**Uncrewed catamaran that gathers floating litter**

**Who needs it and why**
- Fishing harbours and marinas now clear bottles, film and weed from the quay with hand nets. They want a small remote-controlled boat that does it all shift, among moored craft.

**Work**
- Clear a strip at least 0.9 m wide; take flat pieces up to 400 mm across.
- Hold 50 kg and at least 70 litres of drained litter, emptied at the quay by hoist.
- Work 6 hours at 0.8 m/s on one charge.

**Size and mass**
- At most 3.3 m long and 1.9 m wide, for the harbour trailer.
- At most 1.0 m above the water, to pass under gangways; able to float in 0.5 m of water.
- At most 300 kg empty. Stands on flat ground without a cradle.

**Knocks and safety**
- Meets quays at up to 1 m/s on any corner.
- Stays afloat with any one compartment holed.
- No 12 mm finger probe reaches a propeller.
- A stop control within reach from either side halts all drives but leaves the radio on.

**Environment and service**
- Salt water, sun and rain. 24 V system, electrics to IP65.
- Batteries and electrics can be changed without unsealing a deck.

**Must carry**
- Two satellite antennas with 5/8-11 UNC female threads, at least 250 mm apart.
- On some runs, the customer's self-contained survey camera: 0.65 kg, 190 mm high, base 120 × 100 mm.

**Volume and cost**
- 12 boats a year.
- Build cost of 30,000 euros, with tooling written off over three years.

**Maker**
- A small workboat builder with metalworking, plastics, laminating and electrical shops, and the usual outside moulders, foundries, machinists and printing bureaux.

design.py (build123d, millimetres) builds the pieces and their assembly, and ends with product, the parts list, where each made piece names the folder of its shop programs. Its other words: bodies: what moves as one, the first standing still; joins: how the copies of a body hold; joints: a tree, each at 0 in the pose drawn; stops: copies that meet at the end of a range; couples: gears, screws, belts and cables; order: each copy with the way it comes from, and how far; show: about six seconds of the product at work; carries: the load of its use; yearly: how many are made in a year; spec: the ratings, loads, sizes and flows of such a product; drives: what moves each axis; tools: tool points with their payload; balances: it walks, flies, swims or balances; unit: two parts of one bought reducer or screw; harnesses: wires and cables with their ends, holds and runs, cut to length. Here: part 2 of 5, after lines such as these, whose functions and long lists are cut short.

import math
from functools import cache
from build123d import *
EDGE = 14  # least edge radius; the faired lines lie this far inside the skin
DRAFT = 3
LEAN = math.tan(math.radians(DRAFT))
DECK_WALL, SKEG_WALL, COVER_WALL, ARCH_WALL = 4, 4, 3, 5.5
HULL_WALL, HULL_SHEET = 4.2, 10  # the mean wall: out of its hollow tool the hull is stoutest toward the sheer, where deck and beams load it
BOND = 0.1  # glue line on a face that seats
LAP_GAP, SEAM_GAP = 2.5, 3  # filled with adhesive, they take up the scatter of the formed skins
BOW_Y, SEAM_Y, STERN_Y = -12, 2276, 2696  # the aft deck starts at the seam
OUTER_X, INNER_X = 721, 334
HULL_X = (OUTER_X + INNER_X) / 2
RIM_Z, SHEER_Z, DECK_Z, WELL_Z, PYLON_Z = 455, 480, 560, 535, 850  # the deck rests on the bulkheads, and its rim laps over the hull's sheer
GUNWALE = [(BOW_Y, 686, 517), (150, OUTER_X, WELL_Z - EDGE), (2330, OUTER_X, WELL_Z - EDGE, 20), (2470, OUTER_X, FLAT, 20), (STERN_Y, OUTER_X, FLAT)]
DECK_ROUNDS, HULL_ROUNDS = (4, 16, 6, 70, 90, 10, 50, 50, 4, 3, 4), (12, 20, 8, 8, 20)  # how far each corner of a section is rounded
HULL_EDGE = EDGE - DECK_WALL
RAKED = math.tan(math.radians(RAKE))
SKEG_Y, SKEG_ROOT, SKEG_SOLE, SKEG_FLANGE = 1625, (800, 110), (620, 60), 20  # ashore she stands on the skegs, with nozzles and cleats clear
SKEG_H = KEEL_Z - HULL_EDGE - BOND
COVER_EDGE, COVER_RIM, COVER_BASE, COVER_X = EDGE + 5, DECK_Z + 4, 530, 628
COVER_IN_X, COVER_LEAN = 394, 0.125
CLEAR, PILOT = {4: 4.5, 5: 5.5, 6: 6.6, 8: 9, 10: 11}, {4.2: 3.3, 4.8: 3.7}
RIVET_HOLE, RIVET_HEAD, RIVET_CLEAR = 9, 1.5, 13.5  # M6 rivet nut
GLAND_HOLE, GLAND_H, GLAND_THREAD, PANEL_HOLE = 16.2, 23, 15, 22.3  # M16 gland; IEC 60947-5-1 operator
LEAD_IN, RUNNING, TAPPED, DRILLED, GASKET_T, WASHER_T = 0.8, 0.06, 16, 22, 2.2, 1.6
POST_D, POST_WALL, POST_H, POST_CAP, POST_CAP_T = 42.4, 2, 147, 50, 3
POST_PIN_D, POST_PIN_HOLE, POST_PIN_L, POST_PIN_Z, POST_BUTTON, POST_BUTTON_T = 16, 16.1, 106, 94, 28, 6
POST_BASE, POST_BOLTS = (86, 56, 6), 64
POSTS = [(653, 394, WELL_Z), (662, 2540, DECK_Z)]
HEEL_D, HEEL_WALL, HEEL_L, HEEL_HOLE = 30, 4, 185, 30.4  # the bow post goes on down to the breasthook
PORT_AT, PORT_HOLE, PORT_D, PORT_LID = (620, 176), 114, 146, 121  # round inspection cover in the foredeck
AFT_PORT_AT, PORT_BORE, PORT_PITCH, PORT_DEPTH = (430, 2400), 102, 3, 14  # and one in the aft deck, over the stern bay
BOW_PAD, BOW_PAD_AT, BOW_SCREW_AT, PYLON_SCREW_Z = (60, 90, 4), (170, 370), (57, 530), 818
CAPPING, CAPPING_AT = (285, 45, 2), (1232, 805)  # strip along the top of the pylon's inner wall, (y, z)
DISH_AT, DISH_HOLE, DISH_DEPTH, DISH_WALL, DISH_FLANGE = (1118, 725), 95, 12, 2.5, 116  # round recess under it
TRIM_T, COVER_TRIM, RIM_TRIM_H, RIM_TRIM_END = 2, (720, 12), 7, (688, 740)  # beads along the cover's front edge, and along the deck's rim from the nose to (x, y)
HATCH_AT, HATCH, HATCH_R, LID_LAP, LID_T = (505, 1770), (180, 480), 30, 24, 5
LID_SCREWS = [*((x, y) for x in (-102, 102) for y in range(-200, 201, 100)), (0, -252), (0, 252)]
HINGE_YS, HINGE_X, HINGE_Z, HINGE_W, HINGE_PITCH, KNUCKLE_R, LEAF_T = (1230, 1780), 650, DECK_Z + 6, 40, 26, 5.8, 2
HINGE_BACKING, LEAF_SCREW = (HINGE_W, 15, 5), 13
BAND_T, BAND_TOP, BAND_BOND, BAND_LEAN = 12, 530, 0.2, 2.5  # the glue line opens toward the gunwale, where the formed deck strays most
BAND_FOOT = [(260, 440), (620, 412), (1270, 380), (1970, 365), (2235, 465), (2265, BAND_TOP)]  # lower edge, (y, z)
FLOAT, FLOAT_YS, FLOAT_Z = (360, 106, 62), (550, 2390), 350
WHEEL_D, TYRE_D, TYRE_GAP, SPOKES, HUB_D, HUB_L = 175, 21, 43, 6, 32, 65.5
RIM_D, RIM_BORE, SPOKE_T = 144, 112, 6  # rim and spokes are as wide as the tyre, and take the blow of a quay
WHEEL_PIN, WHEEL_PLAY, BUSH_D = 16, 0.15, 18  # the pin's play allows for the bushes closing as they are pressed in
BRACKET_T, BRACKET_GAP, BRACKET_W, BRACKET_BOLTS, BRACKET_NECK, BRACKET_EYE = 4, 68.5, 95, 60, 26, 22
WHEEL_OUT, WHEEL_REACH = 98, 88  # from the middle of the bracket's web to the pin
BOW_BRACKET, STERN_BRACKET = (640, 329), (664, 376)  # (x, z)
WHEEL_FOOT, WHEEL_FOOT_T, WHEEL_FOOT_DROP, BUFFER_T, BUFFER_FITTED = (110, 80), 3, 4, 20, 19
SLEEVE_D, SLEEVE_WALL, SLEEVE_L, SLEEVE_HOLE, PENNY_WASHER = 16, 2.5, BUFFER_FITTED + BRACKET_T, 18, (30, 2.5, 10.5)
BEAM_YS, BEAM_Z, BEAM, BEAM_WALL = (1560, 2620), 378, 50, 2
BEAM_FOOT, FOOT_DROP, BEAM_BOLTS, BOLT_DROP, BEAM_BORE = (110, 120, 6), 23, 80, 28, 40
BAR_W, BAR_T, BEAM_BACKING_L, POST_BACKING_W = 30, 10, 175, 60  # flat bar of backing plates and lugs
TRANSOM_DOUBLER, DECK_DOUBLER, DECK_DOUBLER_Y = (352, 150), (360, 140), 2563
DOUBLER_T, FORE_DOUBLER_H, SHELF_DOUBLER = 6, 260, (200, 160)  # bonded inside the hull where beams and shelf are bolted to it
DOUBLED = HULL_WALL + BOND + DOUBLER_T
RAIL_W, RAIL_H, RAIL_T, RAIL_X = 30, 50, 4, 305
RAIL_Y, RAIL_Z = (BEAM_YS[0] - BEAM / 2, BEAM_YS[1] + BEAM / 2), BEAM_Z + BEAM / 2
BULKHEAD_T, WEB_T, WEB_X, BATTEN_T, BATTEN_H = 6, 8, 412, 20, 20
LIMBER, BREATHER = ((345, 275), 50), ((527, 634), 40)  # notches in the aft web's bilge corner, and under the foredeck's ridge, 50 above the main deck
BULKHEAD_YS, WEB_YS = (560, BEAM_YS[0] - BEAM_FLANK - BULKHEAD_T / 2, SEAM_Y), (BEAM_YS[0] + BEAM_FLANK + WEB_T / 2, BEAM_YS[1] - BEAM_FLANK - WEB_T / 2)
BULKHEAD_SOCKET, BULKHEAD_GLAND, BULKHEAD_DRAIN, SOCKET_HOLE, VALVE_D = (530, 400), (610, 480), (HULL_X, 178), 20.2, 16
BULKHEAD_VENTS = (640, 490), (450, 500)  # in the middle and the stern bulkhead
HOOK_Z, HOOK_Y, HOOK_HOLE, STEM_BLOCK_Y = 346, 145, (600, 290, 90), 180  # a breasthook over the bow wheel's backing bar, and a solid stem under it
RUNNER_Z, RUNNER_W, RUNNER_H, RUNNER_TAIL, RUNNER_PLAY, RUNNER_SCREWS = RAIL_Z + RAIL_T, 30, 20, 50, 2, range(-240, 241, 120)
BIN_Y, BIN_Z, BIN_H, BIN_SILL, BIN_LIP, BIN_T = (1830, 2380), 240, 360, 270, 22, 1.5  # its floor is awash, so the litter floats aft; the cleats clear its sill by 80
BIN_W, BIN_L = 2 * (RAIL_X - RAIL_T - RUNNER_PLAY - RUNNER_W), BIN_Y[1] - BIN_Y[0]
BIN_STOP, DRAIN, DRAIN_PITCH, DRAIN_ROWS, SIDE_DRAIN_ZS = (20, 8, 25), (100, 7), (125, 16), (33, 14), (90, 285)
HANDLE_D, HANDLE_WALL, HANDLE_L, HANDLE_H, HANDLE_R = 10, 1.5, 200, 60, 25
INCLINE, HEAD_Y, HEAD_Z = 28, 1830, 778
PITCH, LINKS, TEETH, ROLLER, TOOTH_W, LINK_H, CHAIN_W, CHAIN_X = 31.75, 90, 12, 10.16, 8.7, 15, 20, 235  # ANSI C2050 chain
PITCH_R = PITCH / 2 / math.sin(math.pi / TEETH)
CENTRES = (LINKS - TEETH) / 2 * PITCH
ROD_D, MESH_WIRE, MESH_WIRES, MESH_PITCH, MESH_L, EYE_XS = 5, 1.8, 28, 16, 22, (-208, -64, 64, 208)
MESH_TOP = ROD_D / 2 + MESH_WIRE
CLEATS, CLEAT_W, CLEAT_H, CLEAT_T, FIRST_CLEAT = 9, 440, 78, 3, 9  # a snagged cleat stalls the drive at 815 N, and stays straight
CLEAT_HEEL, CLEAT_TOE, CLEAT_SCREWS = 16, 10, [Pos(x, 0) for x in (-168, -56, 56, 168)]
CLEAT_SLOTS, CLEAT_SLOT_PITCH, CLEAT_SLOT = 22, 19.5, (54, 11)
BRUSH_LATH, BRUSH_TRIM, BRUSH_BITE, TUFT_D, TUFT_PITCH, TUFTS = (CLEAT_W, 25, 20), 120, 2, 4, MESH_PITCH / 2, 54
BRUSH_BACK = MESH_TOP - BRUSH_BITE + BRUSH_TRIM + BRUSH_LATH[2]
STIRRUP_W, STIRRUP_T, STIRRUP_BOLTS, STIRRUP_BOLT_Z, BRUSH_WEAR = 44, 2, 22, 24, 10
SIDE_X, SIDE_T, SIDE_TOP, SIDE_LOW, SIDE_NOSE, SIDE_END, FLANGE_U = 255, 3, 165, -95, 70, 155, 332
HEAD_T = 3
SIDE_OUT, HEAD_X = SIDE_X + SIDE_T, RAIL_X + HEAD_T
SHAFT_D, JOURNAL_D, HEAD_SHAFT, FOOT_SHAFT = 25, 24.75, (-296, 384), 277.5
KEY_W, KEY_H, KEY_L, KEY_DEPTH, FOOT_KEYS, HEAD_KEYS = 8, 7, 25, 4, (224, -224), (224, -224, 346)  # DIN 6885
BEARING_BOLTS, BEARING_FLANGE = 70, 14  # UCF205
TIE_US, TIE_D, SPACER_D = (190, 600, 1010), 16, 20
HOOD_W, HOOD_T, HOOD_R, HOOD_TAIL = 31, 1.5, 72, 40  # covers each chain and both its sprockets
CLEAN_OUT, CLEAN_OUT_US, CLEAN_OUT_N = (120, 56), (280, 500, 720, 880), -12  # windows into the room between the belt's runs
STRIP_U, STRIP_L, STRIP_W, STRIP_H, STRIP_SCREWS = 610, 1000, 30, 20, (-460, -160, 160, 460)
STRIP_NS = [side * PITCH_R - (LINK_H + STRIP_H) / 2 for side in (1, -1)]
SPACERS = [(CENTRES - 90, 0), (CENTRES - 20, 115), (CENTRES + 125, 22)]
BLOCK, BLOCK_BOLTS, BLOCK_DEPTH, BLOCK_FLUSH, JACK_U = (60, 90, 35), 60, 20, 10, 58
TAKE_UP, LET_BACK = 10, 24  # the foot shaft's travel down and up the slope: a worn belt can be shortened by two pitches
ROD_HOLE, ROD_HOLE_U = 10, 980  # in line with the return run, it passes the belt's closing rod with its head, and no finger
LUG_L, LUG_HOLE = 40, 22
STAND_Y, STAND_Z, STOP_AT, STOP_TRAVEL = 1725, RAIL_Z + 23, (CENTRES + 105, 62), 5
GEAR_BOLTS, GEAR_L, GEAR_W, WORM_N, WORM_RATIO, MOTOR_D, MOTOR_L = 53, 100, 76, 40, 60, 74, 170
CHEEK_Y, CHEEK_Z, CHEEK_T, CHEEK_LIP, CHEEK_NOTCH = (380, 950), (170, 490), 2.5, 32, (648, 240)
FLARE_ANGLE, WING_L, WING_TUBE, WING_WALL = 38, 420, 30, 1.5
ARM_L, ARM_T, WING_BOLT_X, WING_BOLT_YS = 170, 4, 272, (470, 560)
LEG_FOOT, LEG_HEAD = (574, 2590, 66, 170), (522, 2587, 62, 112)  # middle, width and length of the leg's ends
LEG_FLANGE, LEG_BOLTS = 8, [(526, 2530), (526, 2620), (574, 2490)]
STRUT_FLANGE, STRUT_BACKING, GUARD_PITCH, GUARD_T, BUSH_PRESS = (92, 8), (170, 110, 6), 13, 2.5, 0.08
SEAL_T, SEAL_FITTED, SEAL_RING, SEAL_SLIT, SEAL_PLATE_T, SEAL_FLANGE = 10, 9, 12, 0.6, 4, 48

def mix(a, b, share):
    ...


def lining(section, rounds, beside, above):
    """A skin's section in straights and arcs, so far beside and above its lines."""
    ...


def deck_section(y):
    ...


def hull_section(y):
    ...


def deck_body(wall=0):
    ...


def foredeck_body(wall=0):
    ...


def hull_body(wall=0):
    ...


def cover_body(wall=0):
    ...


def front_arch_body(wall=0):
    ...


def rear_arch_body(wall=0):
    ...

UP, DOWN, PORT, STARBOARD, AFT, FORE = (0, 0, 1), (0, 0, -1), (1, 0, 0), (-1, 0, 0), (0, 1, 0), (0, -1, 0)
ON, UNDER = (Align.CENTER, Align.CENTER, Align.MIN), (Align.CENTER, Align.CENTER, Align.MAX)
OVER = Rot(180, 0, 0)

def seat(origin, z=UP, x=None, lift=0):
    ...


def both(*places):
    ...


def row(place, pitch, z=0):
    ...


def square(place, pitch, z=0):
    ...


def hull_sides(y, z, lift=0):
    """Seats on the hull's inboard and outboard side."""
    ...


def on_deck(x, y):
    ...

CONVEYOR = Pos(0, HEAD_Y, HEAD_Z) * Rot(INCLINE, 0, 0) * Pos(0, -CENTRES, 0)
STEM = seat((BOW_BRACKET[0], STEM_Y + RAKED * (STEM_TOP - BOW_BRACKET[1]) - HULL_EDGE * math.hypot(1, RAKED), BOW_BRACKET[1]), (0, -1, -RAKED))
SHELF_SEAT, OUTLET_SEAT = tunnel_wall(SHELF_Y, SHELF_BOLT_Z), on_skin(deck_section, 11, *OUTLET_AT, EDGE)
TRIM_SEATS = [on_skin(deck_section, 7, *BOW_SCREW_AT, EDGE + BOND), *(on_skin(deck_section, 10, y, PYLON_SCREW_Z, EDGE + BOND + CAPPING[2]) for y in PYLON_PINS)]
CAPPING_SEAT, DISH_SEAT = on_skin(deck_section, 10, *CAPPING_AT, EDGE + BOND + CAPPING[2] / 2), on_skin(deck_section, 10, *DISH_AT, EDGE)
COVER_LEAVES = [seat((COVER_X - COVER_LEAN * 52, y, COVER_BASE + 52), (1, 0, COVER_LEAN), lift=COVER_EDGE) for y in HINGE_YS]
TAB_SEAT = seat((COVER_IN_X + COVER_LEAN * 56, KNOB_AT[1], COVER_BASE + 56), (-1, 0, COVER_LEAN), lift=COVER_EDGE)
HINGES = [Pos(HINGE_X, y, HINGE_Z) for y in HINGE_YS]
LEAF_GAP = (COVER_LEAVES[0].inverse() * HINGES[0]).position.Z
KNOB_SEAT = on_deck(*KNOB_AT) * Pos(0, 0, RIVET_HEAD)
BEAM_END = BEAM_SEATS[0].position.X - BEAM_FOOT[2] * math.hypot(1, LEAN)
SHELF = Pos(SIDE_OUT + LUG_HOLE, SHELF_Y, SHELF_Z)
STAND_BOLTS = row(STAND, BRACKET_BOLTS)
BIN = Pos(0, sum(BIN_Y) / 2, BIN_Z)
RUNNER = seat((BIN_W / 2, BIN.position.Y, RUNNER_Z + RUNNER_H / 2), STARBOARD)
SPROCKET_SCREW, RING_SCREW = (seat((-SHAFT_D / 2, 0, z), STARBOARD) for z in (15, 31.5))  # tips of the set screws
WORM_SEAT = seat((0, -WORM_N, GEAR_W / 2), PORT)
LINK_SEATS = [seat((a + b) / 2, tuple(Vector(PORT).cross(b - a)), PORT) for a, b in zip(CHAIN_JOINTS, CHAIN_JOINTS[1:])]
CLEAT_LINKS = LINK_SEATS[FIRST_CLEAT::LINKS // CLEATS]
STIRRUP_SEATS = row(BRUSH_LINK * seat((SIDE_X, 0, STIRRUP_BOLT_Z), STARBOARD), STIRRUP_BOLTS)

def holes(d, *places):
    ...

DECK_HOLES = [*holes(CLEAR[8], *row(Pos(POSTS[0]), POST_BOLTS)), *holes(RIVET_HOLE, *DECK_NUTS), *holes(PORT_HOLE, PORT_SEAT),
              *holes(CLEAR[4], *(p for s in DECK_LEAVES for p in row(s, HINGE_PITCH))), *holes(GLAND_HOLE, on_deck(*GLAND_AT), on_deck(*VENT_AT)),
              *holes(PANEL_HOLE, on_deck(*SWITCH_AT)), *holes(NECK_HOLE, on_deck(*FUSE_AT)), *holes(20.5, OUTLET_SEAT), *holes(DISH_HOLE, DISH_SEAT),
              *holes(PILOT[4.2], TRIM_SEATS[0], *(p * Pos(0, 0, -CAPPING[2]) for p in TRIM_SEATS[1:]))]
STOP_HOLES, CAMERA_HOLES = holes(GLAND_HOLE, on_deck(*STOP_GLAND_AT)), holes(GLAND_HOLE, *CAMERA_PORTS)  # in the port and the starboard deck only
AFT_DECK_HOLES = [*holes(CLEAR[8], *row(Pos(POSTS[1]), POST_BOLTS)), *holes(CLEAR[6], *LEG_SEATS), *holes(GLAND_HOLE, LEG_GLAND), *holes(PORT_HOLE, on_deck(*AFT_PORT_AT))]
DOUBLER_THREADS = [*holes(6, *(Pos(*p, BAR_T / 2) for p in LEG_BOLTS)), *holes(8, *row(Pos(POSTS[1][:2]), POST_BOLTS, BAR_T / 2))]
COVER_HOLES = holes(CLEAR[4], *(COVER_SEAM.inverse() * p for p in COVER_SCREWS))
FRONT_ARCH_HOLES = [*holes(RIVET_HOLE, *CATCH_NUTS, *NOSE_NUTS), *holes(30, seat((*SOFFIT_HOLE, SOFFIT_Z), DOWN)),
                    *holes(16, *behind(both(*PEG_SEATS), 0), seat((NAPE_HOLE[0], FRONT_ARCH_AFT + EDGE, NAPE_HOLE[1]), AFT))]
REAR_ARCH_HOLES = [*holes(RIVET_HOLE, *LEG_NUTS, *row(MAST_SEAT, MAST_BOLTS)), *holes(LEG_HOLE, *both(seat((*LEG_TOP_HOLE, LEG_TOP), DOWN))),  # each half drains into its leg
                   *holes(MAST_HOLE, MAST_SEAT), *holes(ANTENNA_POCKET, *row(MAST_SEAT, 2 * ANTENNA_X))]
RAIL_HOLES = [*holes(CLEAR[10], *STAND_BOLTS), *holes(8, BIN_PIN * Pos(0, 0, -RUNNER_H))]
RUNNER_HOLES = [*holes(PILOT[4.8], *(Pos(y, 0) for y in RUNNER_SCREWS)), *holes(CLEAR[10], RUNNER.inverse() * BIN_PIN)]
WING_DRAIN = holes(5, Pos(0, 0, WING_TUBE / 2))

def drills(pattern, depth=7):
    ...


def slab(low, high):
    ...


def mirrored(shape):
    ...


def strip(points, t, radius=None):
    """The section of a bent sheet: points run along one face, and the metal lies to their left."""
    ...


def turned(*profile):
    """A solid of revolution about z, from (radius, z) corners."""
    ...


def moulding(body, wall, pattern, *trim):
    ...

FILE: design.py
@cache
def deck_shell():
    with BuildPart() as deck:
        add(moulding(deck_body, DECK_WALL, DECK_HOLES, (0, -100, RIM_Z), (800, SEAM_Y - SEAM_GAP / 2, 900)), clean=False)
        with BuildSketch(on_deck(*HATCH_AT)):
            RectangleRounded(*HATCH, HATCH_R)
        extrude(amount=2 * DECK_WALL, both=True, clean=False, mode=Mode.SUBTRACT)
    return deck.part


def drilled_deck(pattern):
    with BuildPart() as deck:
        add(deck_shell(), clean=False)
        add(drills(pattern), clean=False, mode=Mode.SUBTRACT)
    return deck.part


def make_port_deck():
    return drilled_deck(STOP_HOLES)


def make_starboard_deck():
    return mirrored(drilled_deck(CAMERA_HOLES))


@cache
def make_port_aft_deck():
    return moulding(deck_body, DECK_WALL, AFT_DECK_HOLES, (0, SEAM_Y + SEAM_GAP / 2, RIM_Z), (800, 2800, 900))


def make_starboard_aft_deck():
    return mirrored(make_port_aft_deck())


@cache
def make_port_cover():
    return moulding(cover_body, COVER_WALL, COVER_HOLES, (-1600, 0, COVER_RIM), (200, 800, 900))


def make_starboard_cover():
    return mirrored(make_port_cover())


def edge_trim(body, low, high):
    """A bead that lies on a skin, between two corners."""
    with BuildPart() as trim:
        add(body(-TRIM_T) & slab(low, high), clean=False)
        add(body(), clean=False, mode=Mode.SUBTRACT)
    return trim.part


@cache
def make_port_cover_trim():
    return edge_trim(cover_body, (-COVER_TRIM[0], 0, COVER_RIM), (200, COVER_TRIM[1], 900))


def make_starboard_cover_trim():
    return mirrored(make_port_cover_trim())


@cache
def make_port_rim_trim():
    return edge_trim(foredeck_body, (0, -100, RIM_Z), (*RIM_TRIM_END, RIM_Z + RIM_TRIM_H))


def make_starboard_rim_trim():
    return mirrored(make_port_rim_trim())


def make_pylon_capping():
    with BuildPart() as capping:
        with BuildSketch():
            RectangleRounded(*CAPPING[:2], 4)
        extrude(amount=CAPPING[2] / 2, both=True)
        add(drills(holes(CLEAR[4], *(CAPPING_SEAT.inverse() * p for p in TRIM_SEATS[1:]))), mode=Mode.SUBTRACT)
    return capping.part


def make_pylon_dish():
    """Bonded behind its hole, since the deck's tool cannot draw a recess in an upright wall"""
    mouth, back = DISH_HOLE / 2 - 0.5, -DECK_WALL - BOND
    with BuildPart() as dish:
        add(turned((0, -DISH_DEPTH), (mouth - DISH_DEPTH, -DISH_DEPTH), (mouth - 1.5, 0), (mouth, 0), (mouth, back), (DISH_FLANGE / 2, back), (DISH_FLANGE / 2, back - DISH_WALL),
                   (mouth - DISH_WALL, back - DISH_WALL), (mouth - DISH_DEPTH + 2, -DISH_DEPTH - DISH_WALL), (0, -DISH_DEPTH - DISH_WALL)))
        fillet(dish.edges().filter_by(GeomType.CIRCLE).filter_by_position(Axis.Z, -DISH_DEPTH - DISH_WALL, -DISH_DEPTH), 6)
    return dish.part


def make_front_arch():
    return moulding(front_arch_body, ARCH_WALL, FRONT_ARCH_HOLES)


def make_rear_arch():
    return moulding(rear_arch_body, ARCH_WALL, REAR_ARCH_HOLES)


def float_body(wall=0):
    length, width, depth = FLOAT
    with BuildPart(mode=Mode.PRIVATE) as body:
        with BuildSketch(Plane.XY.offset(-20)):
            Rectangle(length - 2 * wall, width - 2 * wall)
        extrude(amount=depth + 20 - wall, taper=DRAFT)
        fillet(body.edges().filter_by_position(Axis.Z, 0, depth), 16 - wall)
    return body.part


def make_side_float():
    with BuildPart() as shell:
        add(float_body())
        add(float_body(DECK_WALL), mode=Mode.SUBTRACT)
        split(bisect_by=Plane.XY)
    return shell.part


@cache
def make_port_band():
    nose, knee = (Vector(x, y) for y, x, _ in GUNWALE[:2])
    along = (knee - nose).normalized()
    out = along.cross(Vector(UP))
    nose += out * (EDGE + 0.8) + along * 4
    knee += (out + Vector(PORT)) * ((EDGE * math.hypot(1, LEAN) + BAND_BOND) / (1 + out.X))
    with BuildPart() as band:
        with BuildSketch(Plane.XY.offset(BAND_TOP)):
            add(strip([(knee.X, BAND_FOOT[-1][0]), knee + Vector(0, -2), nose], BAND_T, 700))
        extrude(amount=-200)
        with BuildSketch(Plane.YZ):
            Polygon((-50, BAND_TOP), (-50, BAND_FOOT[0][1]), *BAND_FOOT, align=None)
        extrude(amount=800, mode=Mode.INTERSECT)
        with BuildSketch(Plane((nose.X, nose.Y, BAND_FOOT[0][1]), x_dir=along, z_dir=out)):  # the chin of the nose
            Polygon((-10, -10), (100, -10), (-10, 48), align=None)
        extrude(amount=2 * BAND_T, both=True, mode=Mode.SUBTRACT)
    with BuildPart() as leaning:
        add(band.part.rotate(Axis((knee.X, 0, SHEER_Z), FORE), BAND_LEAN))
    return leaning.part


def make_starboard_band():
    return mirrored(make_port_band())


def make_bow_pad():
    with BuildPart() as pad:
        with BuildSketch():
            RectangleRounded(*BOW_PAD[:2], 10)
        extrude(amount=BOW_PAD[2])
    return pad.part


def skeg_body(wall=0):
    with BuildPart(mode=Mode.PRIVATE) as body:
        for share in (-0.3, 1):
            with BuildSketch(Plane.XY.offset(share * SKEG_H)):
                Rectangle(*(mix(root, sole, share) for root, sole in zip(SKEG_ROOT, SKEG_SOLE)))
        loft(ruled=True)
        if wall:
            offset(amount=-wall, kind=Kind.INTERSECTION)
        fillet(body.edges().filter_by_position(Axis.Z, 0, SKEG_H + 1), 20 - wall)
    return body.part


def make_skeg():  # z points down
    with BuildPart() as shell:
        Box(*(size + 2 * SKEG_FLANGE for size in SKEG_ROOT), SKEG_WALL, align=ON)
        add(skeg_body())
        add(skeg_body(SKEG_WALL), mode=Mode.SUBTRACT)
        split(bisect_by=Plane.XY)
    return shell.part


# ---------------------------------------------------------------- inside the hulls


@cache
def make_port_sheer_bead():
    with BuildPart() as bead:
        add(deck_body(DECK_WALL) & slab((0, -100, RIM_Z), (800, 2800, SHEER_Z)), clean=False)
        add(hull_body(), clean=False, mode=Mode.SUBTRACT)
    return bead.part


def make_starboard_sheer_bead():
    return mirrored(make_port_sheer_bead())


def deck_lining(y, inset, gap=0):
    return lining(deck_section(y), DECK_ROUNDS, EDGE - inset - gap, EDGE - inset)


def make_seam_bead():
    with BuildPart() as bead:
        with BuildSketch(Plane.XZ):
            add(deck_lining(SEAM_Y, 0))
            add(deck_lining(SEAM_Y, DECK_WALL), mode=Mode.SUBTRACT)
            Rectangle(2 * OUTER_X, RIM_Z, align=Align.MIN, mode=Mode.SUBTRACT)
        extrude(amount=SEAM_GAP / 2, both=True)
    return bead.part


def make_seam_batten():
    """One on each face of the stern bulkhead: the land on which deck and aft deck are bonded."""
    with BuildPart() as batten:
        with BuildSketch(Plane.XZ):
            add(deck_lining(SEAM_Y, DECK_WALL + BOND, LAP_GAP))
            Rectangle(2 * OUTER_X, SHEER_Z + 1, align=Align.MIN, mode=Mode.SUBTRACT)
            with Locations((HULL_X, DECK_Z - DECK_WALL - BATTEN_H)):
                RectangleRounded(OUTER_X - INNER_X - BATTEN_H, 200, 70, align=(Align.CENTER, Align.MAX), mode=Mode.SUBTRACT)
        extrude(amount=BATTEN_T / 2, both=True)
    return batten.part


def bulkhead(y, narrow=0, openings=(), reach=(2 * OUTER_X, PYLON_Z), gaps=(LAP_GAP, LAP_GAP), t=BULKHEAD_T):
    """Dressed to fit, and bonded all round to hull and deck. narrow: -1 or 1 where the hull is smaller at its fore or its aft face; gaps: to the deck's inboard and outboard side."""
    edge, station = HULL_EDGE - HULL_WALL - BOND, y + narrow * t / 2
    with BuildPart() as plate:
        with BuildSketch(Plane.XZ):
            with Locations(((gaps[0] - gaps[1]) / 2, 0)):
                add(deck_lining(station, DECK_WALL + BOND, sum(gaps) / 2))
            Rectangle(2 * OUTER_X, SHEER_Z + 1, align=Align.MIN, mode=Mode.SUBTRACT)
            add(lining(hull_section(station), HULL_ROUNDS, edge, edge).split(Plane.XZ.offset(-SHEER_Z - 1)))
            Rectangle(*reach, align=Align.MIN, mode=Mode.INTERSECT)
            for point, d in openings:
                with Locations(point):
                    Circle(d / 2, mode=Mode.SUBTRACT)
        extrude(amount=t / 2, both=True)
    return plate.part


def make_bow_bulkhead():
    return bulkhead(BULKHEAD_YS[0], -1, [BREATHER], gaps=(1.5, 0.5))  # the cambered foredeck seats on its outboard slope


def make_middle_bulkhead():
    return bulkhead(BULKHEAD_YS[1], openings=[(BULKHEAD_VENTS[0], GLAND_HOLE)])


def make_stern_bulkhead():
    return bulkhead(BULKHEAD_YS[2], 1, [(BULKHEAD_SOCKET, SOCKET_HOLE), (BULKHEAD_GLAND, GLAND_HOLE), (BULKHEAD_VENTS[1], GLAND_HOLE), (BULKHEAD_DRAIN, VALVE_D + 2 * BOND)])


def make_fore_web():
    return bulkhead(WEB_YS[0], reach=(WEB_X, DECK_Z), t=WEB_T)


def make_aft_web():
    return bulkhead(WEB_YS[1], openings=[LIMBER], reach=(WEB_X, DECK_Z - DECK_WALL - BAR_T - 2 * BOND), t=WEB_T)


def breasthook(z, end, openings=()):
    """Ties the stem to both sides of the hull."""
    inboard, outboard = zip(*([(p.position.X, p.position.Y) for p in hull_sides(mix(HOOK_Y, end, k / 8), z, -HULL_WALL - BOND)] for k in range(9)))
    front = STEM.position.Y + RAKED * (BOW_BRACKET[1] - z) + HULL_WALL + WEB_T + 2 * BOND
    with BuildPart() as plate:
        with BuildSketch():
            with BuildLine():
                for side in (inboard, outboard):
                    for k in range(0, 8, 2):
                        a, b, c = map(Vector, side[k:k + 3])
                        ThreePointArc(a, b, c) if (b - a).get_angle(c - b) > 0.1 else Line(a, c)
                Polyline(inboard[0], *((BOW_BRACKET[0] + way * WHEEL_FOOT[0] / 2, front) for way in (-1, 1)), outboard[0])
                Line(inboard[-1], outboard[-1])
            make_face()
            Rectangle(2 * OUTER_X, end - BULKHEAD_T / 2 - BOND, align=Align.MIN, mode=Mode.INTERSECT)
            for x, y, d in openings:
                with Locations((x, y)):
                    Circle(d / 2, mode=Mode.SUBTRACT)
        extrude(amount=WEB_T / 2, both=True)
    return plate.part


def make_upper_breasthook():
    return breasthook(HOOK_Z, BULKHEAD_YS[0], [HOOK_HOLE, (*POSTS[0][:2], HEEL_HOLE)])


@cache
def make_port_stem_block():
    """Poured round doubler, backing bar and two waxed bolts, with the hull on its nose: it hands a knock on to sides and bottom in shear."""
    face = HULL_WALL + BOND + WEB_T
    with BuildPart() as block:
        add(hull_body(HULL_WALL + BOND) & slab((0, 0, 0), (800, STEM_BLOCK_Y, HOOK_Z)), clean=False)
        with BuildSketch(STEM * Pos(0, -WHEEL_FOOT_DROP)):
            RectangleRounded(*WHEEL_FOOT, 12)
        extrude(amount=-face, clean=False, mode=Mode.SUBTRACT)
        with BuildSketch(STEM):
            Rectangle(BRACKET_BOLTS + BAR_W, BAR_W)
        extrude(amount=-face - BAR_T, clean=False, mode=Mode.SUBTRACT)
        add(drills(holes(CLEAR[10], *row(STEM, BRACKET_BOLTS, -face - BAR_T))), clean=False, mode=Mode.SUBTRACT)
    return block.part


def make_starboard_stem_block():
    return mirrored(make_port_stem_block())


@cache
def make_port_foam():
    """Fills the hull to the deck's rim between the bow and the middle bulkhead."""
    with BuildPart() as foam:
        add(hull_body(HULL_WALL + BOND) & slab((0, BULKHEAD_YS[0] + BULKHEAD_T / 2, 0), (800, BULKHEAD_YS[1] - BULKHEAD_T / 2, RIM_Z)), clean=False)
        for size, depth in ((SHELF_DOUBLER, 0), ((BEAM_BOLTS + BAR_W, BAR_W), BAR_T + 1)):
            add(SHELF_SEAT * Box(*size, DOUBLED + depth, align=UNDER, mode=Mode.PRIVATE), clean=False, mode=Mode.SUBTRACT)
    return foam.part


def make_starboard_foam():
    return mirrored(make_port_foam())


# ---------------------------------------------------------------- deck fittings


def make_post_base():
    with BuildPart() as base:
        with BuildSketch():
            RectangleRounded(*POST_BASE[:2], 14)
            Circle(4, mode=Mode.SUBTRACT)  # vents the welded post
            with GridLocations(POST_BOLTS, 0, 2, 1):
                Circle(CLEAR[8] / 2, mode=Mode.SUBTRACT)
        extrude(amount=POST_BASE[2])
    return base.part


def make_post_tube():
    with BuildPart() as tube:
        with BuildSketch(Plane.XY.offset(POST_BASE[2])):
            Circle(POST_D / 2)
            Circle(POST_D / 2 - POST_WALL, mode=Mode.SUBTRACT)
        extrude(amount=POST_H - POST_CAP_T - POST_BASE[2])
        with BuildSketch(seat((0, 0, POST_PIN_Z), AFT)):
            Circle(POST_PIN_HOLE / 2)
        extrude(amount=POST_D, both=True, mode=Mode.SUBTRACT)
    return tube.part


def disc(d, t, bore=0):
    with BuildPart() as piece:
        with BuildSketch():
            Circle(d / 2)
            if bore:
                Circle(bore / 2, mode=Mode.SUBTRACT)
        extrude(amount=t)
    return piece.part


def make_post_heel():
    return disc(HEEL_D, HEEL_L, HEEL_D - 2 * HEEL_WALL)


def make_post_cap():
    return disc(POST_CAP, POST_CAP_T)


def make_post_pin():
    return disc(POST_PIN_D, POST_PIN_L)


def make_post_button():
    return disc(POST_BUTTON, POST_BUTTON_T)


def backing_bar(pitch, thread, length=None, width=BAR_W):
    with BuildPart() as bar:
        with Locations(((pitch + BAR_W) / 2, 0)):
            Box(length or pitch + BAR_W, width, BAR_T, align=(Align.MAX, Align.CENTER, Align.MIN))
        with GridLocations(pitch, 0, 2, 1):
            Hole(thread / 2)
    return bar.part


def make_post_backing():
    return backing_bar(POST_BOLTS, 8, width=POST_BACKING_W)


def make_beam_backing():
    return backing_bar(BEAM_BOLTS, 10, BEAM_BACKING_L)

def beam_doubler(height, gland=False):
    """Lies under a beam's backing bars, from the chine to the deck's lap, and butts on the bulkhead and webs beside them."""
    width = BEAM_BOLTS + BAR_W
    with BuildPart() as plate:
        with BuildSketch():
            with Locations((0, BEAM_BACKING_L - width / 2)):
                Rectangle(width, height, align=(Align.CENTER, Align.MAX))
            with GridLocations(BEAM_BOLTS, BEAM_BOLTS, 2, 2):
                Circle(CLEAR[10] / 2, mode=Mode.SUBTRACT)
            if gland:
                with Locations((0, BOLT_DROP)):
                    Circle(SEAL_FLANGE / 2 + 1, mode=Mode.SUBTRACT)
        extrude(amount=DOUBLER_T)
    return plate.part


def make_fore_doubler():
    return beam_doubler(FORE_DOUBLER_H, gland=True)


def make_aft_doubler():
    return beam_doubler(BEAM_BACKING_L)


def make_shelf_doubler():
    with BuildPart() as plate:
        with BuildSketch():
            RectangleRounded(*SHELF_DOUBLER, 30)
            with GridLocations(BEAM_BOLTS, 0, 2, 1):
                Circle(CLEAR[10] / 2, mode=Mode.SUBTRACT)
        extrude(amount=DOUBLER_T)
    return plate.part


def wheel_plate(t, hole=CLEAR[10], size=WHEEL_FOOT, middle=(0, -WHEEL_FOOT_DROP)):  # one of the layers on a wheel bracket's bolts
    with BuildPart() as plate:
        with BuildSketch():
            with Locations(middle):
                RectangleRounded(*size, 12)
            with GridLocations(BRACKET_BOLTS, 0, 2, 1):
                Circle(hole / 2, mode=Mode.SUBTRACT)
        extrude(amount=t)
    return plate.part


def make_stem_doubler():
    return wheel_plate(WEB_T)


def make_transom_doubler():
    return wheel_plate(WEB_T, size=TRANSOM_DOUBLER, middle=(HULL_X - STERN_BRACKET[0], 0))


def make_deck_doubler():  # carries the arch's leg and the stern post out to the deck's edges
    with BuildPart() as plate:
        with BuildSketch():
            with Locations((HULL_X, DECK_DOUBLER_Y)):
                RectangleRounded(*DECK_DOUBLER, 12)
            with Locations(LEG_BOLTS[-1]):
                RectangleRounded(40, 26, 6)
            with Locations(LEG_FOOT[:2]):
                Circle(BEAM_BORE / 2, mode=Mode.SUBTRACT)
        extrude(amount=BAR_T / 2, both=True)
        add(drills(DOUBLER_THREADS, BAR_T), mode=Mode.SUBTRACT)
    return plate.part


def make_shelf_backing():
    return backing_bar(BEAM_BOLTS, 10)


def make_bracket_backing():
    return backing_bar(BRACKET_BOLTS, 10)


def make_stand_bar():
    return backing_bar(BRACKET_BOLTS, 10)


def make_hinge_backing():
    with BuildPart() as bar:
        Box(*HINGE_BACKING, align=ON)
        with GridLocations(HINGE_PITCH, 0, 2, 1):
            Hole(2)
    return bar.part


def make_inspection_ring():
    rim, spigot, bore, recess = PORT_D / 2, PORT_HOLE / 2 - 0.5, PORT_BORE / 2, PORT_LID / 2 + 1
    return turned((bore, 2), (recess, 2), (recess, 5), (rim - 2, 5), (rim, 2), (rim, 0), (spigot, 0), (spigot, -PORT_DEPTH), (bore, -PORT_DEPTH))


def make_inspection_cover():
    rim, plug = PORT_LID / 2, PORT_BORE / 2
    with BuildPart() as cover:
        add(turned((0, 5), (rim - 1, 5), (rim, 4), (rim, 2), (plug, 2), (plug, -PORT_DEPTH), (0, -PORT_DEPTH)))
        with BuildSketch(Plane.XY.offset(5)):
            with GridLocations(0, 28, 1, 2):
                SlotOverall(36, 18)
        extrude(amount=-7, mode=Mode.SUBTRACT)
    return cover.part


def hatch_plate(t, hole, window=False):
    with BuildPart() as plate:
        with BuildSketch():
            RectangleRounded(HATCH[0] + 2 * LID_LAP, HATCH[1] + 2 * LID_LAP, HATCH_R + LID_LAP)
            if window:
                RectangleRounded(*HATCH, HATCH_R, mode=Mode.SUBTRACT)
            with Locations(*LID_SCREWS):
                Circle(hole / 2, mode=Mode.SUBTRACT)
        extrude(amount=t)
    return plate.part


def make_hatch_lid():
    return hatch_plate(LID_T, CLEAR[6])


def make_hatch_gasket():
    return hatch_plate(GASKET_T, RIVET_CLEAR, window=True)


def make_hinge_deck_leaf():
    floor = DECK_Z - HINGE_Z
    with BuildPart() as leaf:
        add(slab((0, -HINGE_W / 2, floor), (24, HINGE_W / 2, floor + LEAF_T)))
        add(slab((18, -4, floor), (24, 4, LEAF_GAP - LEAF_T)))  # the open cover rests on this stop
        with BuildSketch(Plane.XZ):
            Circle(KNUCKLE_R)
        extrude(amount=HINGE_W / 2, both=True)
        Box(14, HINGE_W / 2, 14, mode=Mode.SUBTRACT)
        Cylinder(2, HINGE_W, rotation=(90, 0, 0))
        with Locations((LEAF_SCREW, -HINGE_PITCH / 2), (LEAF_SCREW, HINGE_PITCH / 2)):
            Hole(CLEAR[4] / 2)
    return leaf.part


def make_hinge_cover_leaf():
    with BuildPart() as leaf:
        with BuildSketch(seat((0, 0, 0), (1, 0, COVER_LEAN), lift=-LEAF_GAP)):
            Rectangle(HINGE_W / 2 - 0.2, 10, align=(Align.CENTER, Align.MIN))
            with Locations((0, 17)):
                RectangleRounded(HINGE_W, 20, 3)
        extrude(amount=LEAF_T)
        Cylinder(KNUCKLE_R, HINGE_W / 2 - 0.2, rotation=(90, 0, 0))
        Cylinder(2.05, HINGE_W, rotation=(90, 0, 0), mode=Mode.SUBTRACT)
        add(drills(holes(CLEAR[4], *row(HINGES[0].inverse() * COVER_LEAVES[0], HINGE_PITCH))), mode=Mode.SUBTRACT)
    return leaf.part


def make_cover_tab():
    wall = KNOB_SEAT.inverse() * TAB_SEAT
    x, _, z = wall.position
    with BuildPart() as tab:
        with BuildSketch(Plane.XZ):
            add(strip([(-12, 0), (x - COVER_LEAN * z, 0), (x + COVER_LEAN * 9, z + 9)], LEAF_T))
        extrude(amount=HINGE_W / 2, both=True)
        Hole(4)
        add(drills(holes(CLEAR[4], *row(wall, HINGE_PITCH))), mode=Mode.SUBTRACT)
    return tab.part


def make_cover_knob():  # DIN 6336
    with BuildPart() as knob:
        with BuildSketch(Plane.XY.offset(10)) as star:
            Circle(16)
            with PolarLocations(18, 7):
                Circle(5, mode=Mode.SUBTRACT)
            fillet(star.vertices(), 1.5)
        extrude(amount=11)
        Cylinder(6, 10, align=ON)
        Cylinder(3, 20, align=UNDER)
    return knob.part


# ---------------------------------------------------------------- guide wheels


def bracket_plan(back):
    """The outline of a bracket's arm, from y = back to the eye round the wheel's pin."""
    pin = Vector(WHEEL_OUT, -WHEEL_REACH)
    shoulders = [Vector(side * BRACKET_W / 2, -BRACKET_NECK) for side in (1, -1)]
    flanks = [pin + (p - pin).normalized().rotate(Axis.Z, side * math.degrees(math.acos(BRACKET_EYE / (p - pin).length))) * BRACKET_EYE for p, side in zip(shoulders, (-1, 1))]
    with BuildSketch(mode=Mode.PRIVATE) as plan:
        with BuildLine():
            sides = Polyline(flanks[1], shoulders[1], (-BRACKET_W / 2, back), (BRACKET_W / 2, back), shoulders[0], flanks[0])
            TangentArc(*flanks, tangent=sides % 1)
        make_face()
        with Locations(pin):
            Circle(CLEAR[8] / 2, mode=Mode.SUBTRACT)
    return plan.sketch


def make_left_bracket():
    low, high = -BRACKET_GAP / 2 + RAKED * BRACKET_T, BRACKET_GAP / 2 + BRACKET_T
    with BuildPart() as bracket:
        with BuildSketch(Plane.YZ):
            add(strip([(-RAKED * low, low), (-RAKED * high, high), (-2 * WHEEL_REACH, high)], BRACKET_T))
        extrude(amount=2 * WHEEL_OUT, both=True)
        extrude(bracket_plan(10), amount=2 * high, both=True, mode=Mode.INTERSECT)
        add(drills(holes(SLEEVE_HOLE, *row(seat((0, 0, 0), (0, -1, -RAKED)), BRACKET_BOLTS))), mode=Mode.SUBTRACT)
    return bracket.part


def make_bracket_arm():  # the lower one
    with BuildPart() as arm:
        extrude(bracket_plan(2), amount=BRACKET_T / 2, both=True)
    return arm.part


def make_right_bracket():
    return mirrored(make_left_bracket())


def make_wheel_foot():
    return wheel_plate(WHEEL_FOOT_T)


def make_wheel_buffer():
    return wheel_plate(BUFFER_T, SLEEVE_HOLE)


def make_buffer_sleeve():
    return disc(SLEEVE_D, SLEEVE_L, SLEEVE_D - 2 * SLEEVE_WALL)


def make_guide_wheel():
    rim = (WHEEL_D - TYRE_D) / 2
    with BuildPart() as wheel:
        with BuildSketch(*(Plane.XY.offset(side * TYRE_GAP / 2) for side in (-1, 1))):
            Circle(RIM_D / 2)
            Circle(RIM_BORE / 2, mode=Mode.SUBTRACT)
            with PolarLocations(BUSH_D / 2, SPOKES):
                Rectangle(RIM_BORE / 2, SPOKE_T, align=(Align.MIN, Align.CENTER))
        extrude(amount=TYRE_D / 2, both=True)
        with Locations((0, 0, -TYRE_GAP / 2), (0, 0, TYRE_GAP / 2)):
            Torus(rim, TYRE_D / 2, mode=Mode.SUBTRACT)
        Cylinder(HUB_D / 2, HUB_L)
        Hole(BUSH_D / 2)
        chamfer([*wheel.edges().group_by(Axis.Z)[0], *wheel.edges().group_by(Axis.Z)[-1]], 0.5)
    return wheel.part


def make_tyre():
    with BuildPart() as tyre:
        Torus((WHEEL_D - TYRE_D) / 2, TYRE_D / 2)
    return tyre.part


def flanged_bush(bore, d, length, flange):
    r = (d + BUSH_PRESS) / 2
    return turned((bore / 2, 1), (flange / 2, 1), (flange / 2, 0), (r, 0), (r, 1.5 - length), (r - 0.3, 1 - length), (bore / 2, 1 - length))


def make_wheel_bush():
    return flanged_bush(WHEEL_PIN, BUSH_D, 12, 24)


def pillar(d, length):
    """A turned bar, tapped M8 at both ends."""
    with BuildPart() as bar:
        Cylinder(d / 2, length, align=ON)
        chamfer(bar.edges().filter_by(GeomType.CIRCLE), LEAD_IN)
        with Locations(Pos(0, 0, length), OVER):
            add(turned((0, 0), (4, 0), (4, -TAPPED), (3.4, -TAPPED), (3.4, -DRILLED + 3.4 / math.tan(math.radians(70))), (0, -DRILLED)), mode=Mode.SUBTRACT)
    return bar.part


def make_wheel_pin():
    return pillar(WHEEL_PIN - WHEEL_PLAY, BRACKET_GAP)


# ---------------------------------------------------------------- cross frame and bin


def make_beam():
    with BuildPart() as tube:
        with BuildSketch(Plane.YZ):
            RectangleRounded(BEAM, BEAM, 2 * BEAM_WALL)
            RectangleRounded(BEAM - 2 * BEAM_WALL, BEAM - 2 * BEAM_WALL, BEAM_WALL, mode=Mode.SUBTRACT)
        extrude(amount=INNER_X, both=True)
        for side in (-1, 1):
            split(bisect_by=Plane((side * BEAM_END, 0, 0), z_dir=(-side, 0, -LEAN)))
    return tube.part


def make_beam_foot():
    with BuildPart() as foot:  # x points down
        with BuildSketch():
            with Locations((FOOT_DROP, 0)):
                RectangleRounded(BEAM_FOOT[1], BEAM_FOOT[0], 12)
            Circle(BEAM_BORE / 2, mode=Mode.SUBTRACT)
            with Locations(*square(Pos(BOLT_DROP, 0), BEAM_BOLTS)):
                Circle(CLEAR[10] / 2, mode=Mode.SUBTRACT)
        extrude(amount=BEAM_FOOT[2])
    return foot.part


def make_port_rail():
    with BuildPart() as rail:
        add(slab((RAIL_X - RAIL_W, RAIL_Y[0], RAIL_Z), (RAIL_X, RAIL_Y[1], RAIL_Z + RAIL_H)))
        add(slab((0, RAIL_Y[0], RUNNER_Z), (RAIL_X - RAIL_T, RAIL_Y[1], RAIL_Z + RAIL_H)), mode=Mode.SUBTRACT)
        add(drills(RAIL_HOLES), mode=Mode.SUBTRACT)
    return rail.part


def make_starboard_rail():
    return mirrored(make_port_rail())


def make_bin_stop():
    with BuildPart() as stop:
        Box(*BIN_STOP, align=ON)
    return stop.part


def make_bin_pin():
    with BuildPart() as pin:
        add(turned((0, -38), (3, -38), (3.95, -37), (3.95, 0), (7, 0), (7, 2.5), (4, 2.5), (4, 11.5), (0, 11.5)))
        with Locations((0, 0, 21)):
            Torus(13, 1, rotation=(0, 90, 0))
    return pin.part


def make_bin_runner():
    with BuildPart() as runner:
        with Locations((RUNNER_TAIL / 2, 0)):
            Box(BIN_L + RUNNER_TAIL, RUNNER_H, RUNNER_W, align=UNDER)
        add(drills(RUNNER_HOLES, RUNNER_W), mode=Mode.SUBTRACT)
    return runner.part


def make_bin_body():
    half = BIN_W / 2
    with BuildPart() as body:
        with BuildSketch(Plane.XZ):
            add(strip([(-half - BIN_LIP, BIN_H), (-half, BIN_H), (-half, 0), (half, 0), (half, BIN_H), (half + BIN_LIP, BIN_H)], BIN_T))
        extrude(amount=BIN_L / 2 - BIN_T, both=True)
        with BuildSketch():
            with GridLocations(*DRAIN_PITCH, 4, DRAIN_ROWS[0]):
                SlotOverall(*DRAIN)
        extrude(amount=BIN_T, mode=Mode.SUBTRACT)
        with BuildSketch(Plane.YZ):
            with Locations(*((0, z) for z in SIDE_DRAIN_ZS)), GridLocations(DRAIN_PITCH[1], 0, DRAIN_ROWS[0], 1):
                SlotOverall(*DRAIN, rotation=90)
        extrude(amount=half, both=True, mode=Mode.SUBTRACT)
        add(drills(holes(CLEAR[5], *both(*(BIN.inverse() * RUNNER * Pos(y, 0) for y in RUNNER_SCREWS)))), mode=Mode.SUBTRACT)
    return body.part


def bin_end(height):
    """Its top edge is folded outward."""
    with BuildPart() as plate:
        with BuildSketch(Plane.YZ):
            add(strip([(BIN_T, 0), (BIN_T, height), (BIN_T - BIN_LIP, height)], BIN_T))
        extrude(amount=BIN_W / 2, both=True)
        with BuildSketch(Plane.XZ):
            with Locations((0, BIN_SILL / 2 - 10)), GridLocations(*DRAIN_PITCH, 4, DRAIN_ROWS[1]):
                SlotOverall(*DRAIN)
        extrude(amount=-BIN_T, mode=Mode.SUBTRACT)
    return plate.part


def make_bin_front():
    return bin_end(BIN_SILL)


def make_bin_back():
    return bin_end(BIN_H + BIN_T)


def make_bin_handle():
    with BuildPart() as handle:
        with BuildLine(Plane.YZ):
            FilletPolyline((-HANDLE_L / 2, 0), (-HANDLE_L / 2, HANDLE_H), (HANDLE_L / 2, HANDLE_H), (HANDLE_L / 2, 0), radius=HANDLE_R)
        with BuildSketch(Pos(0, -HANDLE_L / 2)):
            Circle(HANDLE_D / 2)
            Circle(HANDLE_D / 2 - HANDLE_WALL, mode=Mode.SUBTRACT)
        sweep()
    return handle.part


def make_shelf():
    wall = SHELF.inverse() * SHELF_SEAT
    x, _, z = wall.position
    with BuildPart() as shelf:
        with BuildSketch(Plane.XZ):
            add(strip([(x + LEAN * 25, z - 25), (x + LEAN * z, 0), (-17, 0)], BRACKET_T))
        extrude(amount=BEAM_FOOT[0] / 2, both=True)
        Hole(CLEAR[10] / 2)
        add(drills(holes(CLEAR[10], *row(wall, BEAM_BOLTS))), mode=Mode.SUBTRACT)
    return shelf.part


# ---------------------------------------------------------------- conveyor


def make_port_side_plate():
    with BuildPart() as plate:
        with BuildSketch(Plane.XZ.offset(-FLANGE_U)):
            add(strip([(SIDE_OUT, SIDE_LOW), (SIDE_OUT, SIDE_TOP - SIDE_T), (HEAD_X, SIDE_TOP - SIDE_T)], SIDE_T))
        extrude(amount=CENTRES + SIDE_END - FLANGE_U, dir=AFT)
        add(slab((SIDE_X, -SIDE_NOSE, SIDE_LOW), (SIDE_OUT, FLANGE_U, SIDE_TOP - 15)))
        with BuildSketch(Plane.YZ):
            with Locations(((LET_BACK - TAKE_UP) / 2, 0)):
                SlotCenterToCenter(TAKE_UP + LET_BACK, SHAFT_D + 3)
                with GridLocations(0, BLOCK_BOLTS, 1, 2):
                    SlotCenterToCenter(TAKE_UP + LET_BACK, CLEAR[8])
            with Locations((ROD_HOLE_U, -PITCH_R)):
                Circle(ROD_HOLE / 2)
            with Locations((CENTRES, 0)):
                Circle(SHAFT_D / 2 + 3)
                with GridLocations(BEARING_BOLTS, BEARING_BOLTS, 2, 2):
                    Circle(CLEAR[10] / 2)
            with Locations(*SPACERS, *((u, 0) for u in TIE_US)):
                Circle(CLEAR[8] / 2)
            with Locations(*((STRIP_U + u, n) for u in STRIP_SCREWS[1:3] for n in STRIP_NS)):
                Circle(CLEAR[5] / 2)
            with Locations(*((STRIP_U + u, n) for u in STRIP_SCREWS[::3] for n in STRIP_NS)):  # the wear strips grow in the sun
                SlotCenterToCenter(5, CLEAR[5])
            with Locations(*((u, CLEAN_OUT_N) for u in CLEAN_OUT_US)):
                SlotOverall(*CLEAN_OUT)
            with Locations(*((p.position.Y, p.position.Z) for p in STIRRUP_SEATS)):
                Circle(CLEAR[6] / 2)
        extrude(amount=SIDE_OUT, mode=Mode.SUBTRACT)
    return plate.part


def make_starboard_side_plate():
    return mirrored(make_port_side_plate())


def make_chain_hood():
    foot, head = -HOOD_R - TAKE_UP, CENTRES + HOOD_R
    with BuildPart() as hood:
        with BuildSketch(Plane.YZ):
            add(strip([(foot, -HOOD_TAIL), (foot, HOOD_R), (head, HOOD_R), (head, -HOOD_TAIL)], HOOD_T, HOOD_R))
        extrude(amount=HOOD_W / 2, both=True)
    return hood.part


def make_port_cheek():
    face, (low, high) = SIDE_X - CHEEK_T, CHEEK_Z
    with BuildPart() as cheek:
        with BuildSketch(Plane.XZ.offset(-CHEEK_Y[0])):
            add(strip([(face + CHEEK_LIP, high), (face, high), (face, low), (face + CHEEK_LIP, low)], CHEEK_T))
        extrude(amount=CHEEK_Y[1] - CHEEK_Y[0], dir=AFT)
        with BuildSketch(Plane.YZ):  # clears the chain
            y, z = CHEEK_NOTCH
            Polygon((y, 0), (y + 400, 0), (y + 400, z + 400 * math.tan(math.radians(INCLINE))), (y, z), align=None)
        extrude(amount=HEAD_X, mode=Mode.SUBTRACT)
        with BuildSketch():
            x, y = SIDE_X + CHEEK_T + 0.5, CHEEK_Y[0]
            Polygon((x, y), (x + CHEEK_LIP, y), (x + CHEEK_LIP, y + CHEEK_LIP * math.tan(math.radians(FLARE_ANGLE))), align=None)
            with Locations(*((WING_BOLT_X, y) for y in WING_BOLT_YS)):
                Circle(CLEAR[6] / 2)
        extrude(amount=high, mode=Mode.SUBTRACT)
    return cheek.part


def make_starboard_cheek():
    return mirrored(make_port_cheek())


def make_lug():
    with BuildPart() as lug:
        add(slab((-LUG_HOLE, -BAR_W / 2, 0), (LUG_L - LUG_HOLE, BAR_W / 2, BAR_T)))
        Hole(5)
    return lug.part


def make_tie_bar():
    return pillar(TIE_D, 2 * SIDE_X)


def make_spacer():
    return pillar(SPACER_D, RAIL_X - SIDE_OUT)


def make_wear_strip():
    with BuildPart() as rail:
        Box(STRIP_L, STRIP_H, STRIP_W, align=UNDER)
        with Locations(*((u, 0) for u in STRIP_SCREWS)):
            Hole(PILOT[4.8] / 2)
    return rail.part


def make_foot_block():  # the water lubricates it
    with BuildPart() as block:
        Box(*BLOCK, align=UNDER)
        CounterSinkHole(SHAFT_D / 2, SHAFT_D / 2 + 1, BLOCK_DEPTH, 90)
        Hole(BLOCK_FLUSH / 2)
        with GridLocations(0, BLOCK_BOLTS, 1, 2):
            Hole(CLEAR[8] / 2)
    return block.part


def shaft(steps, keys):
    """steps: (diameter, from, to) along the shaft."""
    with BuildPart() as bar:
        for d, start, end in steps:
            with Locations((0, 0, start)):
                Cylinder(d / 2, end - start, align=ON)
        chamfer([*bar.edges().group_by(Axis.Z)[0], *bar.edges().group_by(Axis.Z)[-1]], LEAD_IN)
        for z in keys:
            with BuildSketch(seat((SHAFT_D / 2 - KEY_DEPTH, 0, z), PORT, UP)):
                SlotOverall(KEY_L, KEY_W)
            extrude(amount=KEY_H, mode=Mode.SUBTRACT)
    return bar.part


def make_head_shaft():
    return shaft([(SHAFT_D, *HEAD_SHAFT)], HEAD_KEYS)


def make_foot_shaft():
    return shaft([(JOURNAL_D, -FOOT_SHAFT, FOOT_SHAFT), (SHAFT_D, -SIDE_X, SIDE_X)], FOOT_KEYS)


def make_key():
    with BuildPart() as key:
        with BuildSketch():
            SlotOverall(KEY_L, KEY_W)
        extrude(amount=KEY_H)
    return key.part


def keyed_bore(start, end):
    return Solid.make_cylinder(SHAFT_D / 2 + 0.01, end - start, Plane.XY.offset(start)) + slab((0, -KEY_W / 2, start), (SHAFT_D / 2 + 3.3, KEY_W / 2, end))


def make_sprocket():
    with BuildPart() as sprocket:
        with BuildSketch():
            Circle(PITCH_R + 5)
            with PolarLocations(PITCH_R, TEETH):
                Circle(ROLLER / 2 + 0.05, mode=Mode.SUBTRACT)
                Polygon((-2.5, -4.4), (7, -10), (7, 10), (-2.5, 4.4), align=None, mode=Mode.SUBTRACT)
        extrude(amount=TOOTH_W / 2, both=True)
        Cylinder(26, 25, align=ON)
        add(keyed_bore(-TOOTH_W, 25), mode=Mode.SUBTRACT)
        add(drills(holes(6, SPROCKET_SCREW), 14), mode=Mode.SUBTRACT)
    return sprocket.part


def make_bearing_housing():  # UCF205
    with BuildPart() as housing:
        with BuildSketch():
            RectangleRounded(95, 95, 12)
            with GridLocations(BEARING_BOLTS, BEARING_BOLTS, 2, 2):
                Circle(6, mode=Mode.SUBTRACT)
        extrude(amount=BEARING_FLANGE)
        Cylinder(34, 27, align=ON)
        Hole(16.88)
    return housing.part


def make_bearing_ring():
    with BuildPart() as ring:
        with Locations((0, 0, 1.7)):
            Cylinder(16.85, 34.1, align=ON)
        Hole(SHAFT_D / 2 + 0.01)
        add(drills(holes(6, RING_SCREW), 8), mode=Mode.SUBTRACT)
    return ring.part


def head_plate(pattern):
    leg = [(CONVEYOR.inverse() * Pos(0, STAND_Y + y, z)).position for y, z in ((-50, RAIL_Z + 2), (50, RAIL_Z + 2), (50, HEAD_Z - 110))]
    with BuildPart() as plate:
        with BuildSketch() as outline:
            Polygon(*((p.Y, p.Z) for p in leg), (CENTRES + SIDE_END, SIDE_LOW), (CENTRES + SIDE_END, SIDE_TOP - 4), (CENTRES - 110, SIDE_TOP - 4), align=None)
            fillet(outline.vertices(), 8)
            for d, points in ((CLEAR[8], SPACERS), (CLEAR[10], [tuple((CONVEYOR.inverse() * p).position)[1:] for p in STAND_BOLTS]), *pattern):
                with Locations(*points):
                    Circle(d / 2, mode=Mode.SUBTRACT)
        extrude(amount=HEAD_T)
    return plate.part


def make_drive_plate():
    return head_plate([(PANEL_HOLE, [STOP_AT]), (38, [(CENTRES, 0)]), (CLEAR[6], square(Pos(CENTRES, 0), GEAR_BOLTS))])


def make_stop_plate():
    return head_plate([(PANEL_HOLE, [STOP_AT])])


def make_reducer_case():  # x up the slope, z along the shaft
    with BuildPart() as case:
        with BuildSketch():
            with Locations((0, -WORM_N / 4)):
                RectangleRounded(GEAR_L, 124, 16)
        extrude(amount=GEAR_W)
        with Locations(WORM_SEAT * Pos(0, 0, GEAR_L / 2)):
            Cylinder(MOTOR_D / 2, 10, align=UNDER)
        with Locations((0, 0, GEAR_W / 2)):
            Cylinder(34, 30, mode=Mode.SUBTRACT)
        Hole(17.53)
        with Locations(WORM_SEAT):
            Cylinder(11, 60, mode=Mode.SUBTRACT)
            with Locations((0, 0, 8)):
                Cylinder(6.03, GEAR_L, mode=Mode.SUBTRACT)
        with GridLocations(GEAR_BOLTS, GEAR_BOLTS, 2, 2):
            Cylinder(3, 14, align=ON, mode=Mode.SUBTRACT)
    return case.part


def make_worm_wheel():
    with BuildPart() as wheel:
        Cylinder(17.5, GEAR_W, align=ON)
        with Locations((0, 0, GEAR_W / 2)):
            Cylinder(WORM_N - 9.5, 29.8)
        add(keyed_bore(0, GEAR_W), mode=Mode.SUBTRACT)
    return wheel.part


def make_motor_stator():
    r, front, end = MOTOR_D / 2, GEAR_L / 2, GEAR_L / 2 + MOTOR_L
    return turned((6.03, front), (r, front), (r, end - 5), (r - 5, end), (0, end), (0, end - 5), (6.03, end - 5), (6.03, end - 15), (25.5, end - 15), (25.5, front + 10), (6.03, front + 10))


def make_armature():
    """With the worm cut on its shaft."""
    front, end = GEAR_L / 2, GEAR_L / 2 + MOTOR_L
    return turned((0, -41.9), (6, -41.9), (6, -20), (9, -20), (9, 20), (6, 20), (6, front + 25), (25, front + 25), (25, end - 55), (13, end - 50), (13, end - 25), (6, end - 25), (6, end - 5.1), (0, end - 5.1))


def side_chain():
    with BuildPart() as plate:
        with BuildSketch(Plane.YZ):
            SlotCenterToCenter(PITCH, LINK_H)
        extrude(amount=1, both=True)
        with GridLocations(0, PITCH, 1, 2):
            Cylinder(ROD_D / 2 + 1, 2, rotation=(0, 90, 0), mode=Mode.SUBTRACT)
    with BuildPart() as roller:  # on a hollow pin
        with Locations((0, -PITCH / 2, 0)):
            Cylinder(ROLLER / 2, TOOTH_W + 1, rotation=(0, 90, 0))
            Cylinder(ROD_D / 2 + 1, CHAIN_W, rotation=(0, 90, 0))
            Cylinder(ROD_D / 2 + 0.03, CHAIN_W, rotation=(0, 90, 0), mode=Mode.SUBTRACT)
    with BuildPart() as chain:
        add([link * part for k, link in enumerate(LINK_SEATS) for part in (roller.part, *(Pos(side * (TOOTH_W / 2 + 1.3 + 2.2 * (k % 2)), 0) * plate.part for side in (-1, 1)))], clean=False)
    return chain.part


def belt_link(shift, slat=False):
    """One pitch of welded mesh, or the slat under a cleat, hinged by its eye links on two cross rods."""
    with BuildPart() as link:
        with BuildSketch(Plane.XY.offset(MESH_TOP)):
            Rectangle((MESH_WIRES - 1) * MESH_PITCH + MESH_WIRE, MESH_L)
            if slat:
                with Locations(*CLEAT_SCREWS):
                    Circle(2.5, mode=Mode.SUBTRACT)
            else:
                with GridLocations(MESH_PITCH, 0, MESH_WIRES - 1, 1):
                    Rectangle(MESH_PITCH - MESH_WIRE, MESH_L - 2 * MESH_WIRE, mode=Mode.SUBTRACT)
        extrude(amount=-ROD_D - 1 if slat else -MESH_WIRE)
        with BuildSketch(*(Plane.YZ.offset(x + shift) for x in EYE_XS)):
            SlotCenterToCenter(PITCH, 2 * MESH_TOP)
            with GridLocations(PITCH, 0, 2, 1):
                Circle(ROD_D / 2 + 0.03, mode=Mode.SUBTRACT)
        extrude(amount=MESH_WIRE / 2, both=True)
    return link.part


def make_mesh_belt():
    width = 2 * CHAIN_X + CHAIN_W
    with BuildPart() as rod:
        with Locations((0, -PITCH / 2, 0)):
            Cylinder(ROD_D / 2, width, rotation=(0, 90, 0))
            with GridLocations(width + 2, 0, 2, 1):
                Cylinder(ROD_D / 2 + 1.5, 2, rotation=(0, 90, 0))
    odd = [link for link in LINK_SEATS[1::2] if link not in CLEAT_LINKS]
    parts = ((rod.part, LINK_SEATS), (belt_link(-1), LINK_SEATS[::2]), (belt_link(1), odd), (belt_link(1, slat=True), CLEAT_LINKS), (side_chain(), row(Location(), 2 * CHAIN_X)))
    return Part([place * solid for part, places in parts for place in places for solid in part.solids()])


def make_cleat():
    with BuildPart() as cleat:
        with BuildSketch(Plane.YZ):
            add(strip([(-CLEAT_HEEL, CLEAT_H), (-CLEAT_HEEL, 0), (CLEAT_TOE, 0)], CLEAT_T))
        extrude(amount=CLEAT_W / 2, both=True)
        with BuildSketch(Plane.XZ):
            with Locations((0, CLEAT_H / 2 + 3)), GridLocations(CLEAT_SLOT_PITCH, 0, CLEAT_SLOTS, 1):
                SlotOverall(*CLEAT_SLOT, rotation=90)
        extrude(amount=PITCH, mode=Mode.SUBTRACT)
        with Locations(*CLEAT_SCREWS):
            Hole(CLEAR[5] / 2)
    return cleat.part


def make_brush():
    with BuildPart() as brush:
        Box(*BRUSH_LATH, align=UNDER)
        with Locations((0, 0, -BRUSH_LATH[2])), GridLocations(TUFT_PITCH, TUFT_PITCH, TUFTS, 2):
            Cylinder(TUFT_D / 2, BRUSH_TRIM, align=UNDER)
        with Locations(*CLEAT_SCREWS):
            Hole(PILOT[4.8] / 2, TAPPED)
    return brush.part


def make_brush_stirrup():  # its slots take up the brush's wear
    top = STIRRUP_BOLT_Z - 12
    with BuildPart() as stirrup:
        with BuildSketch(Plane.XZ):
            add(strip([(-SIDE_OUT, top), (-SIDE_OUT, BRUSH_BACK), (SIDE_OUT, BRUSH_BACK), (SIDE_OUT, top)], STIRRUP_T))
        extrude(amount=STIRRUP_W / 2, both=True)
        with BuildSketch(Plane.YZ):
            with Locations((0, STIRRUP_BOLT_Z + BRUSH_WEAR / 2)), GridLocations(STIRRUP_BOLTS, 0, 2, 1):
                SlotCenterToCenter(BRUSH_WEAR, CLEAR[6], rotation=90)
        extrude(amount=HEAD_X, both=True, mode=Mode.SUBTRACT)
        with Locations(*CLEAT_SCREWS):
            Hole(CLEAR[5] / 2)
    return stirrup.part


# ---------------------------------------------------------------- wings


def wing_tube(length):
    """Mitred at both ends; the frame's opening lies toward +y."""
    with BuildPart() as tube:
        with BuildSketch(Plane.YZ):
            RectangleRounded(WING_TUBE, WING_TUBE, 2 * WING_WALL)
            RectangleRounded(WING_TUBE - 2 * WING_WALL, WING_TUBE - 2 * WING_WALL, WING_WALL, mode=Mode.SUBTRACT)
        extrude(amount=length, both=True)
        for side in (-1, 1):
            split(bisect_by=Plane((side * (length - WING_TUBE) / 2, 0, 0), z_dir=(-side, -1, 0)))
        add(drills(WING_DRAIN), mode=Mode.SUBTRACT)
    return tube.part
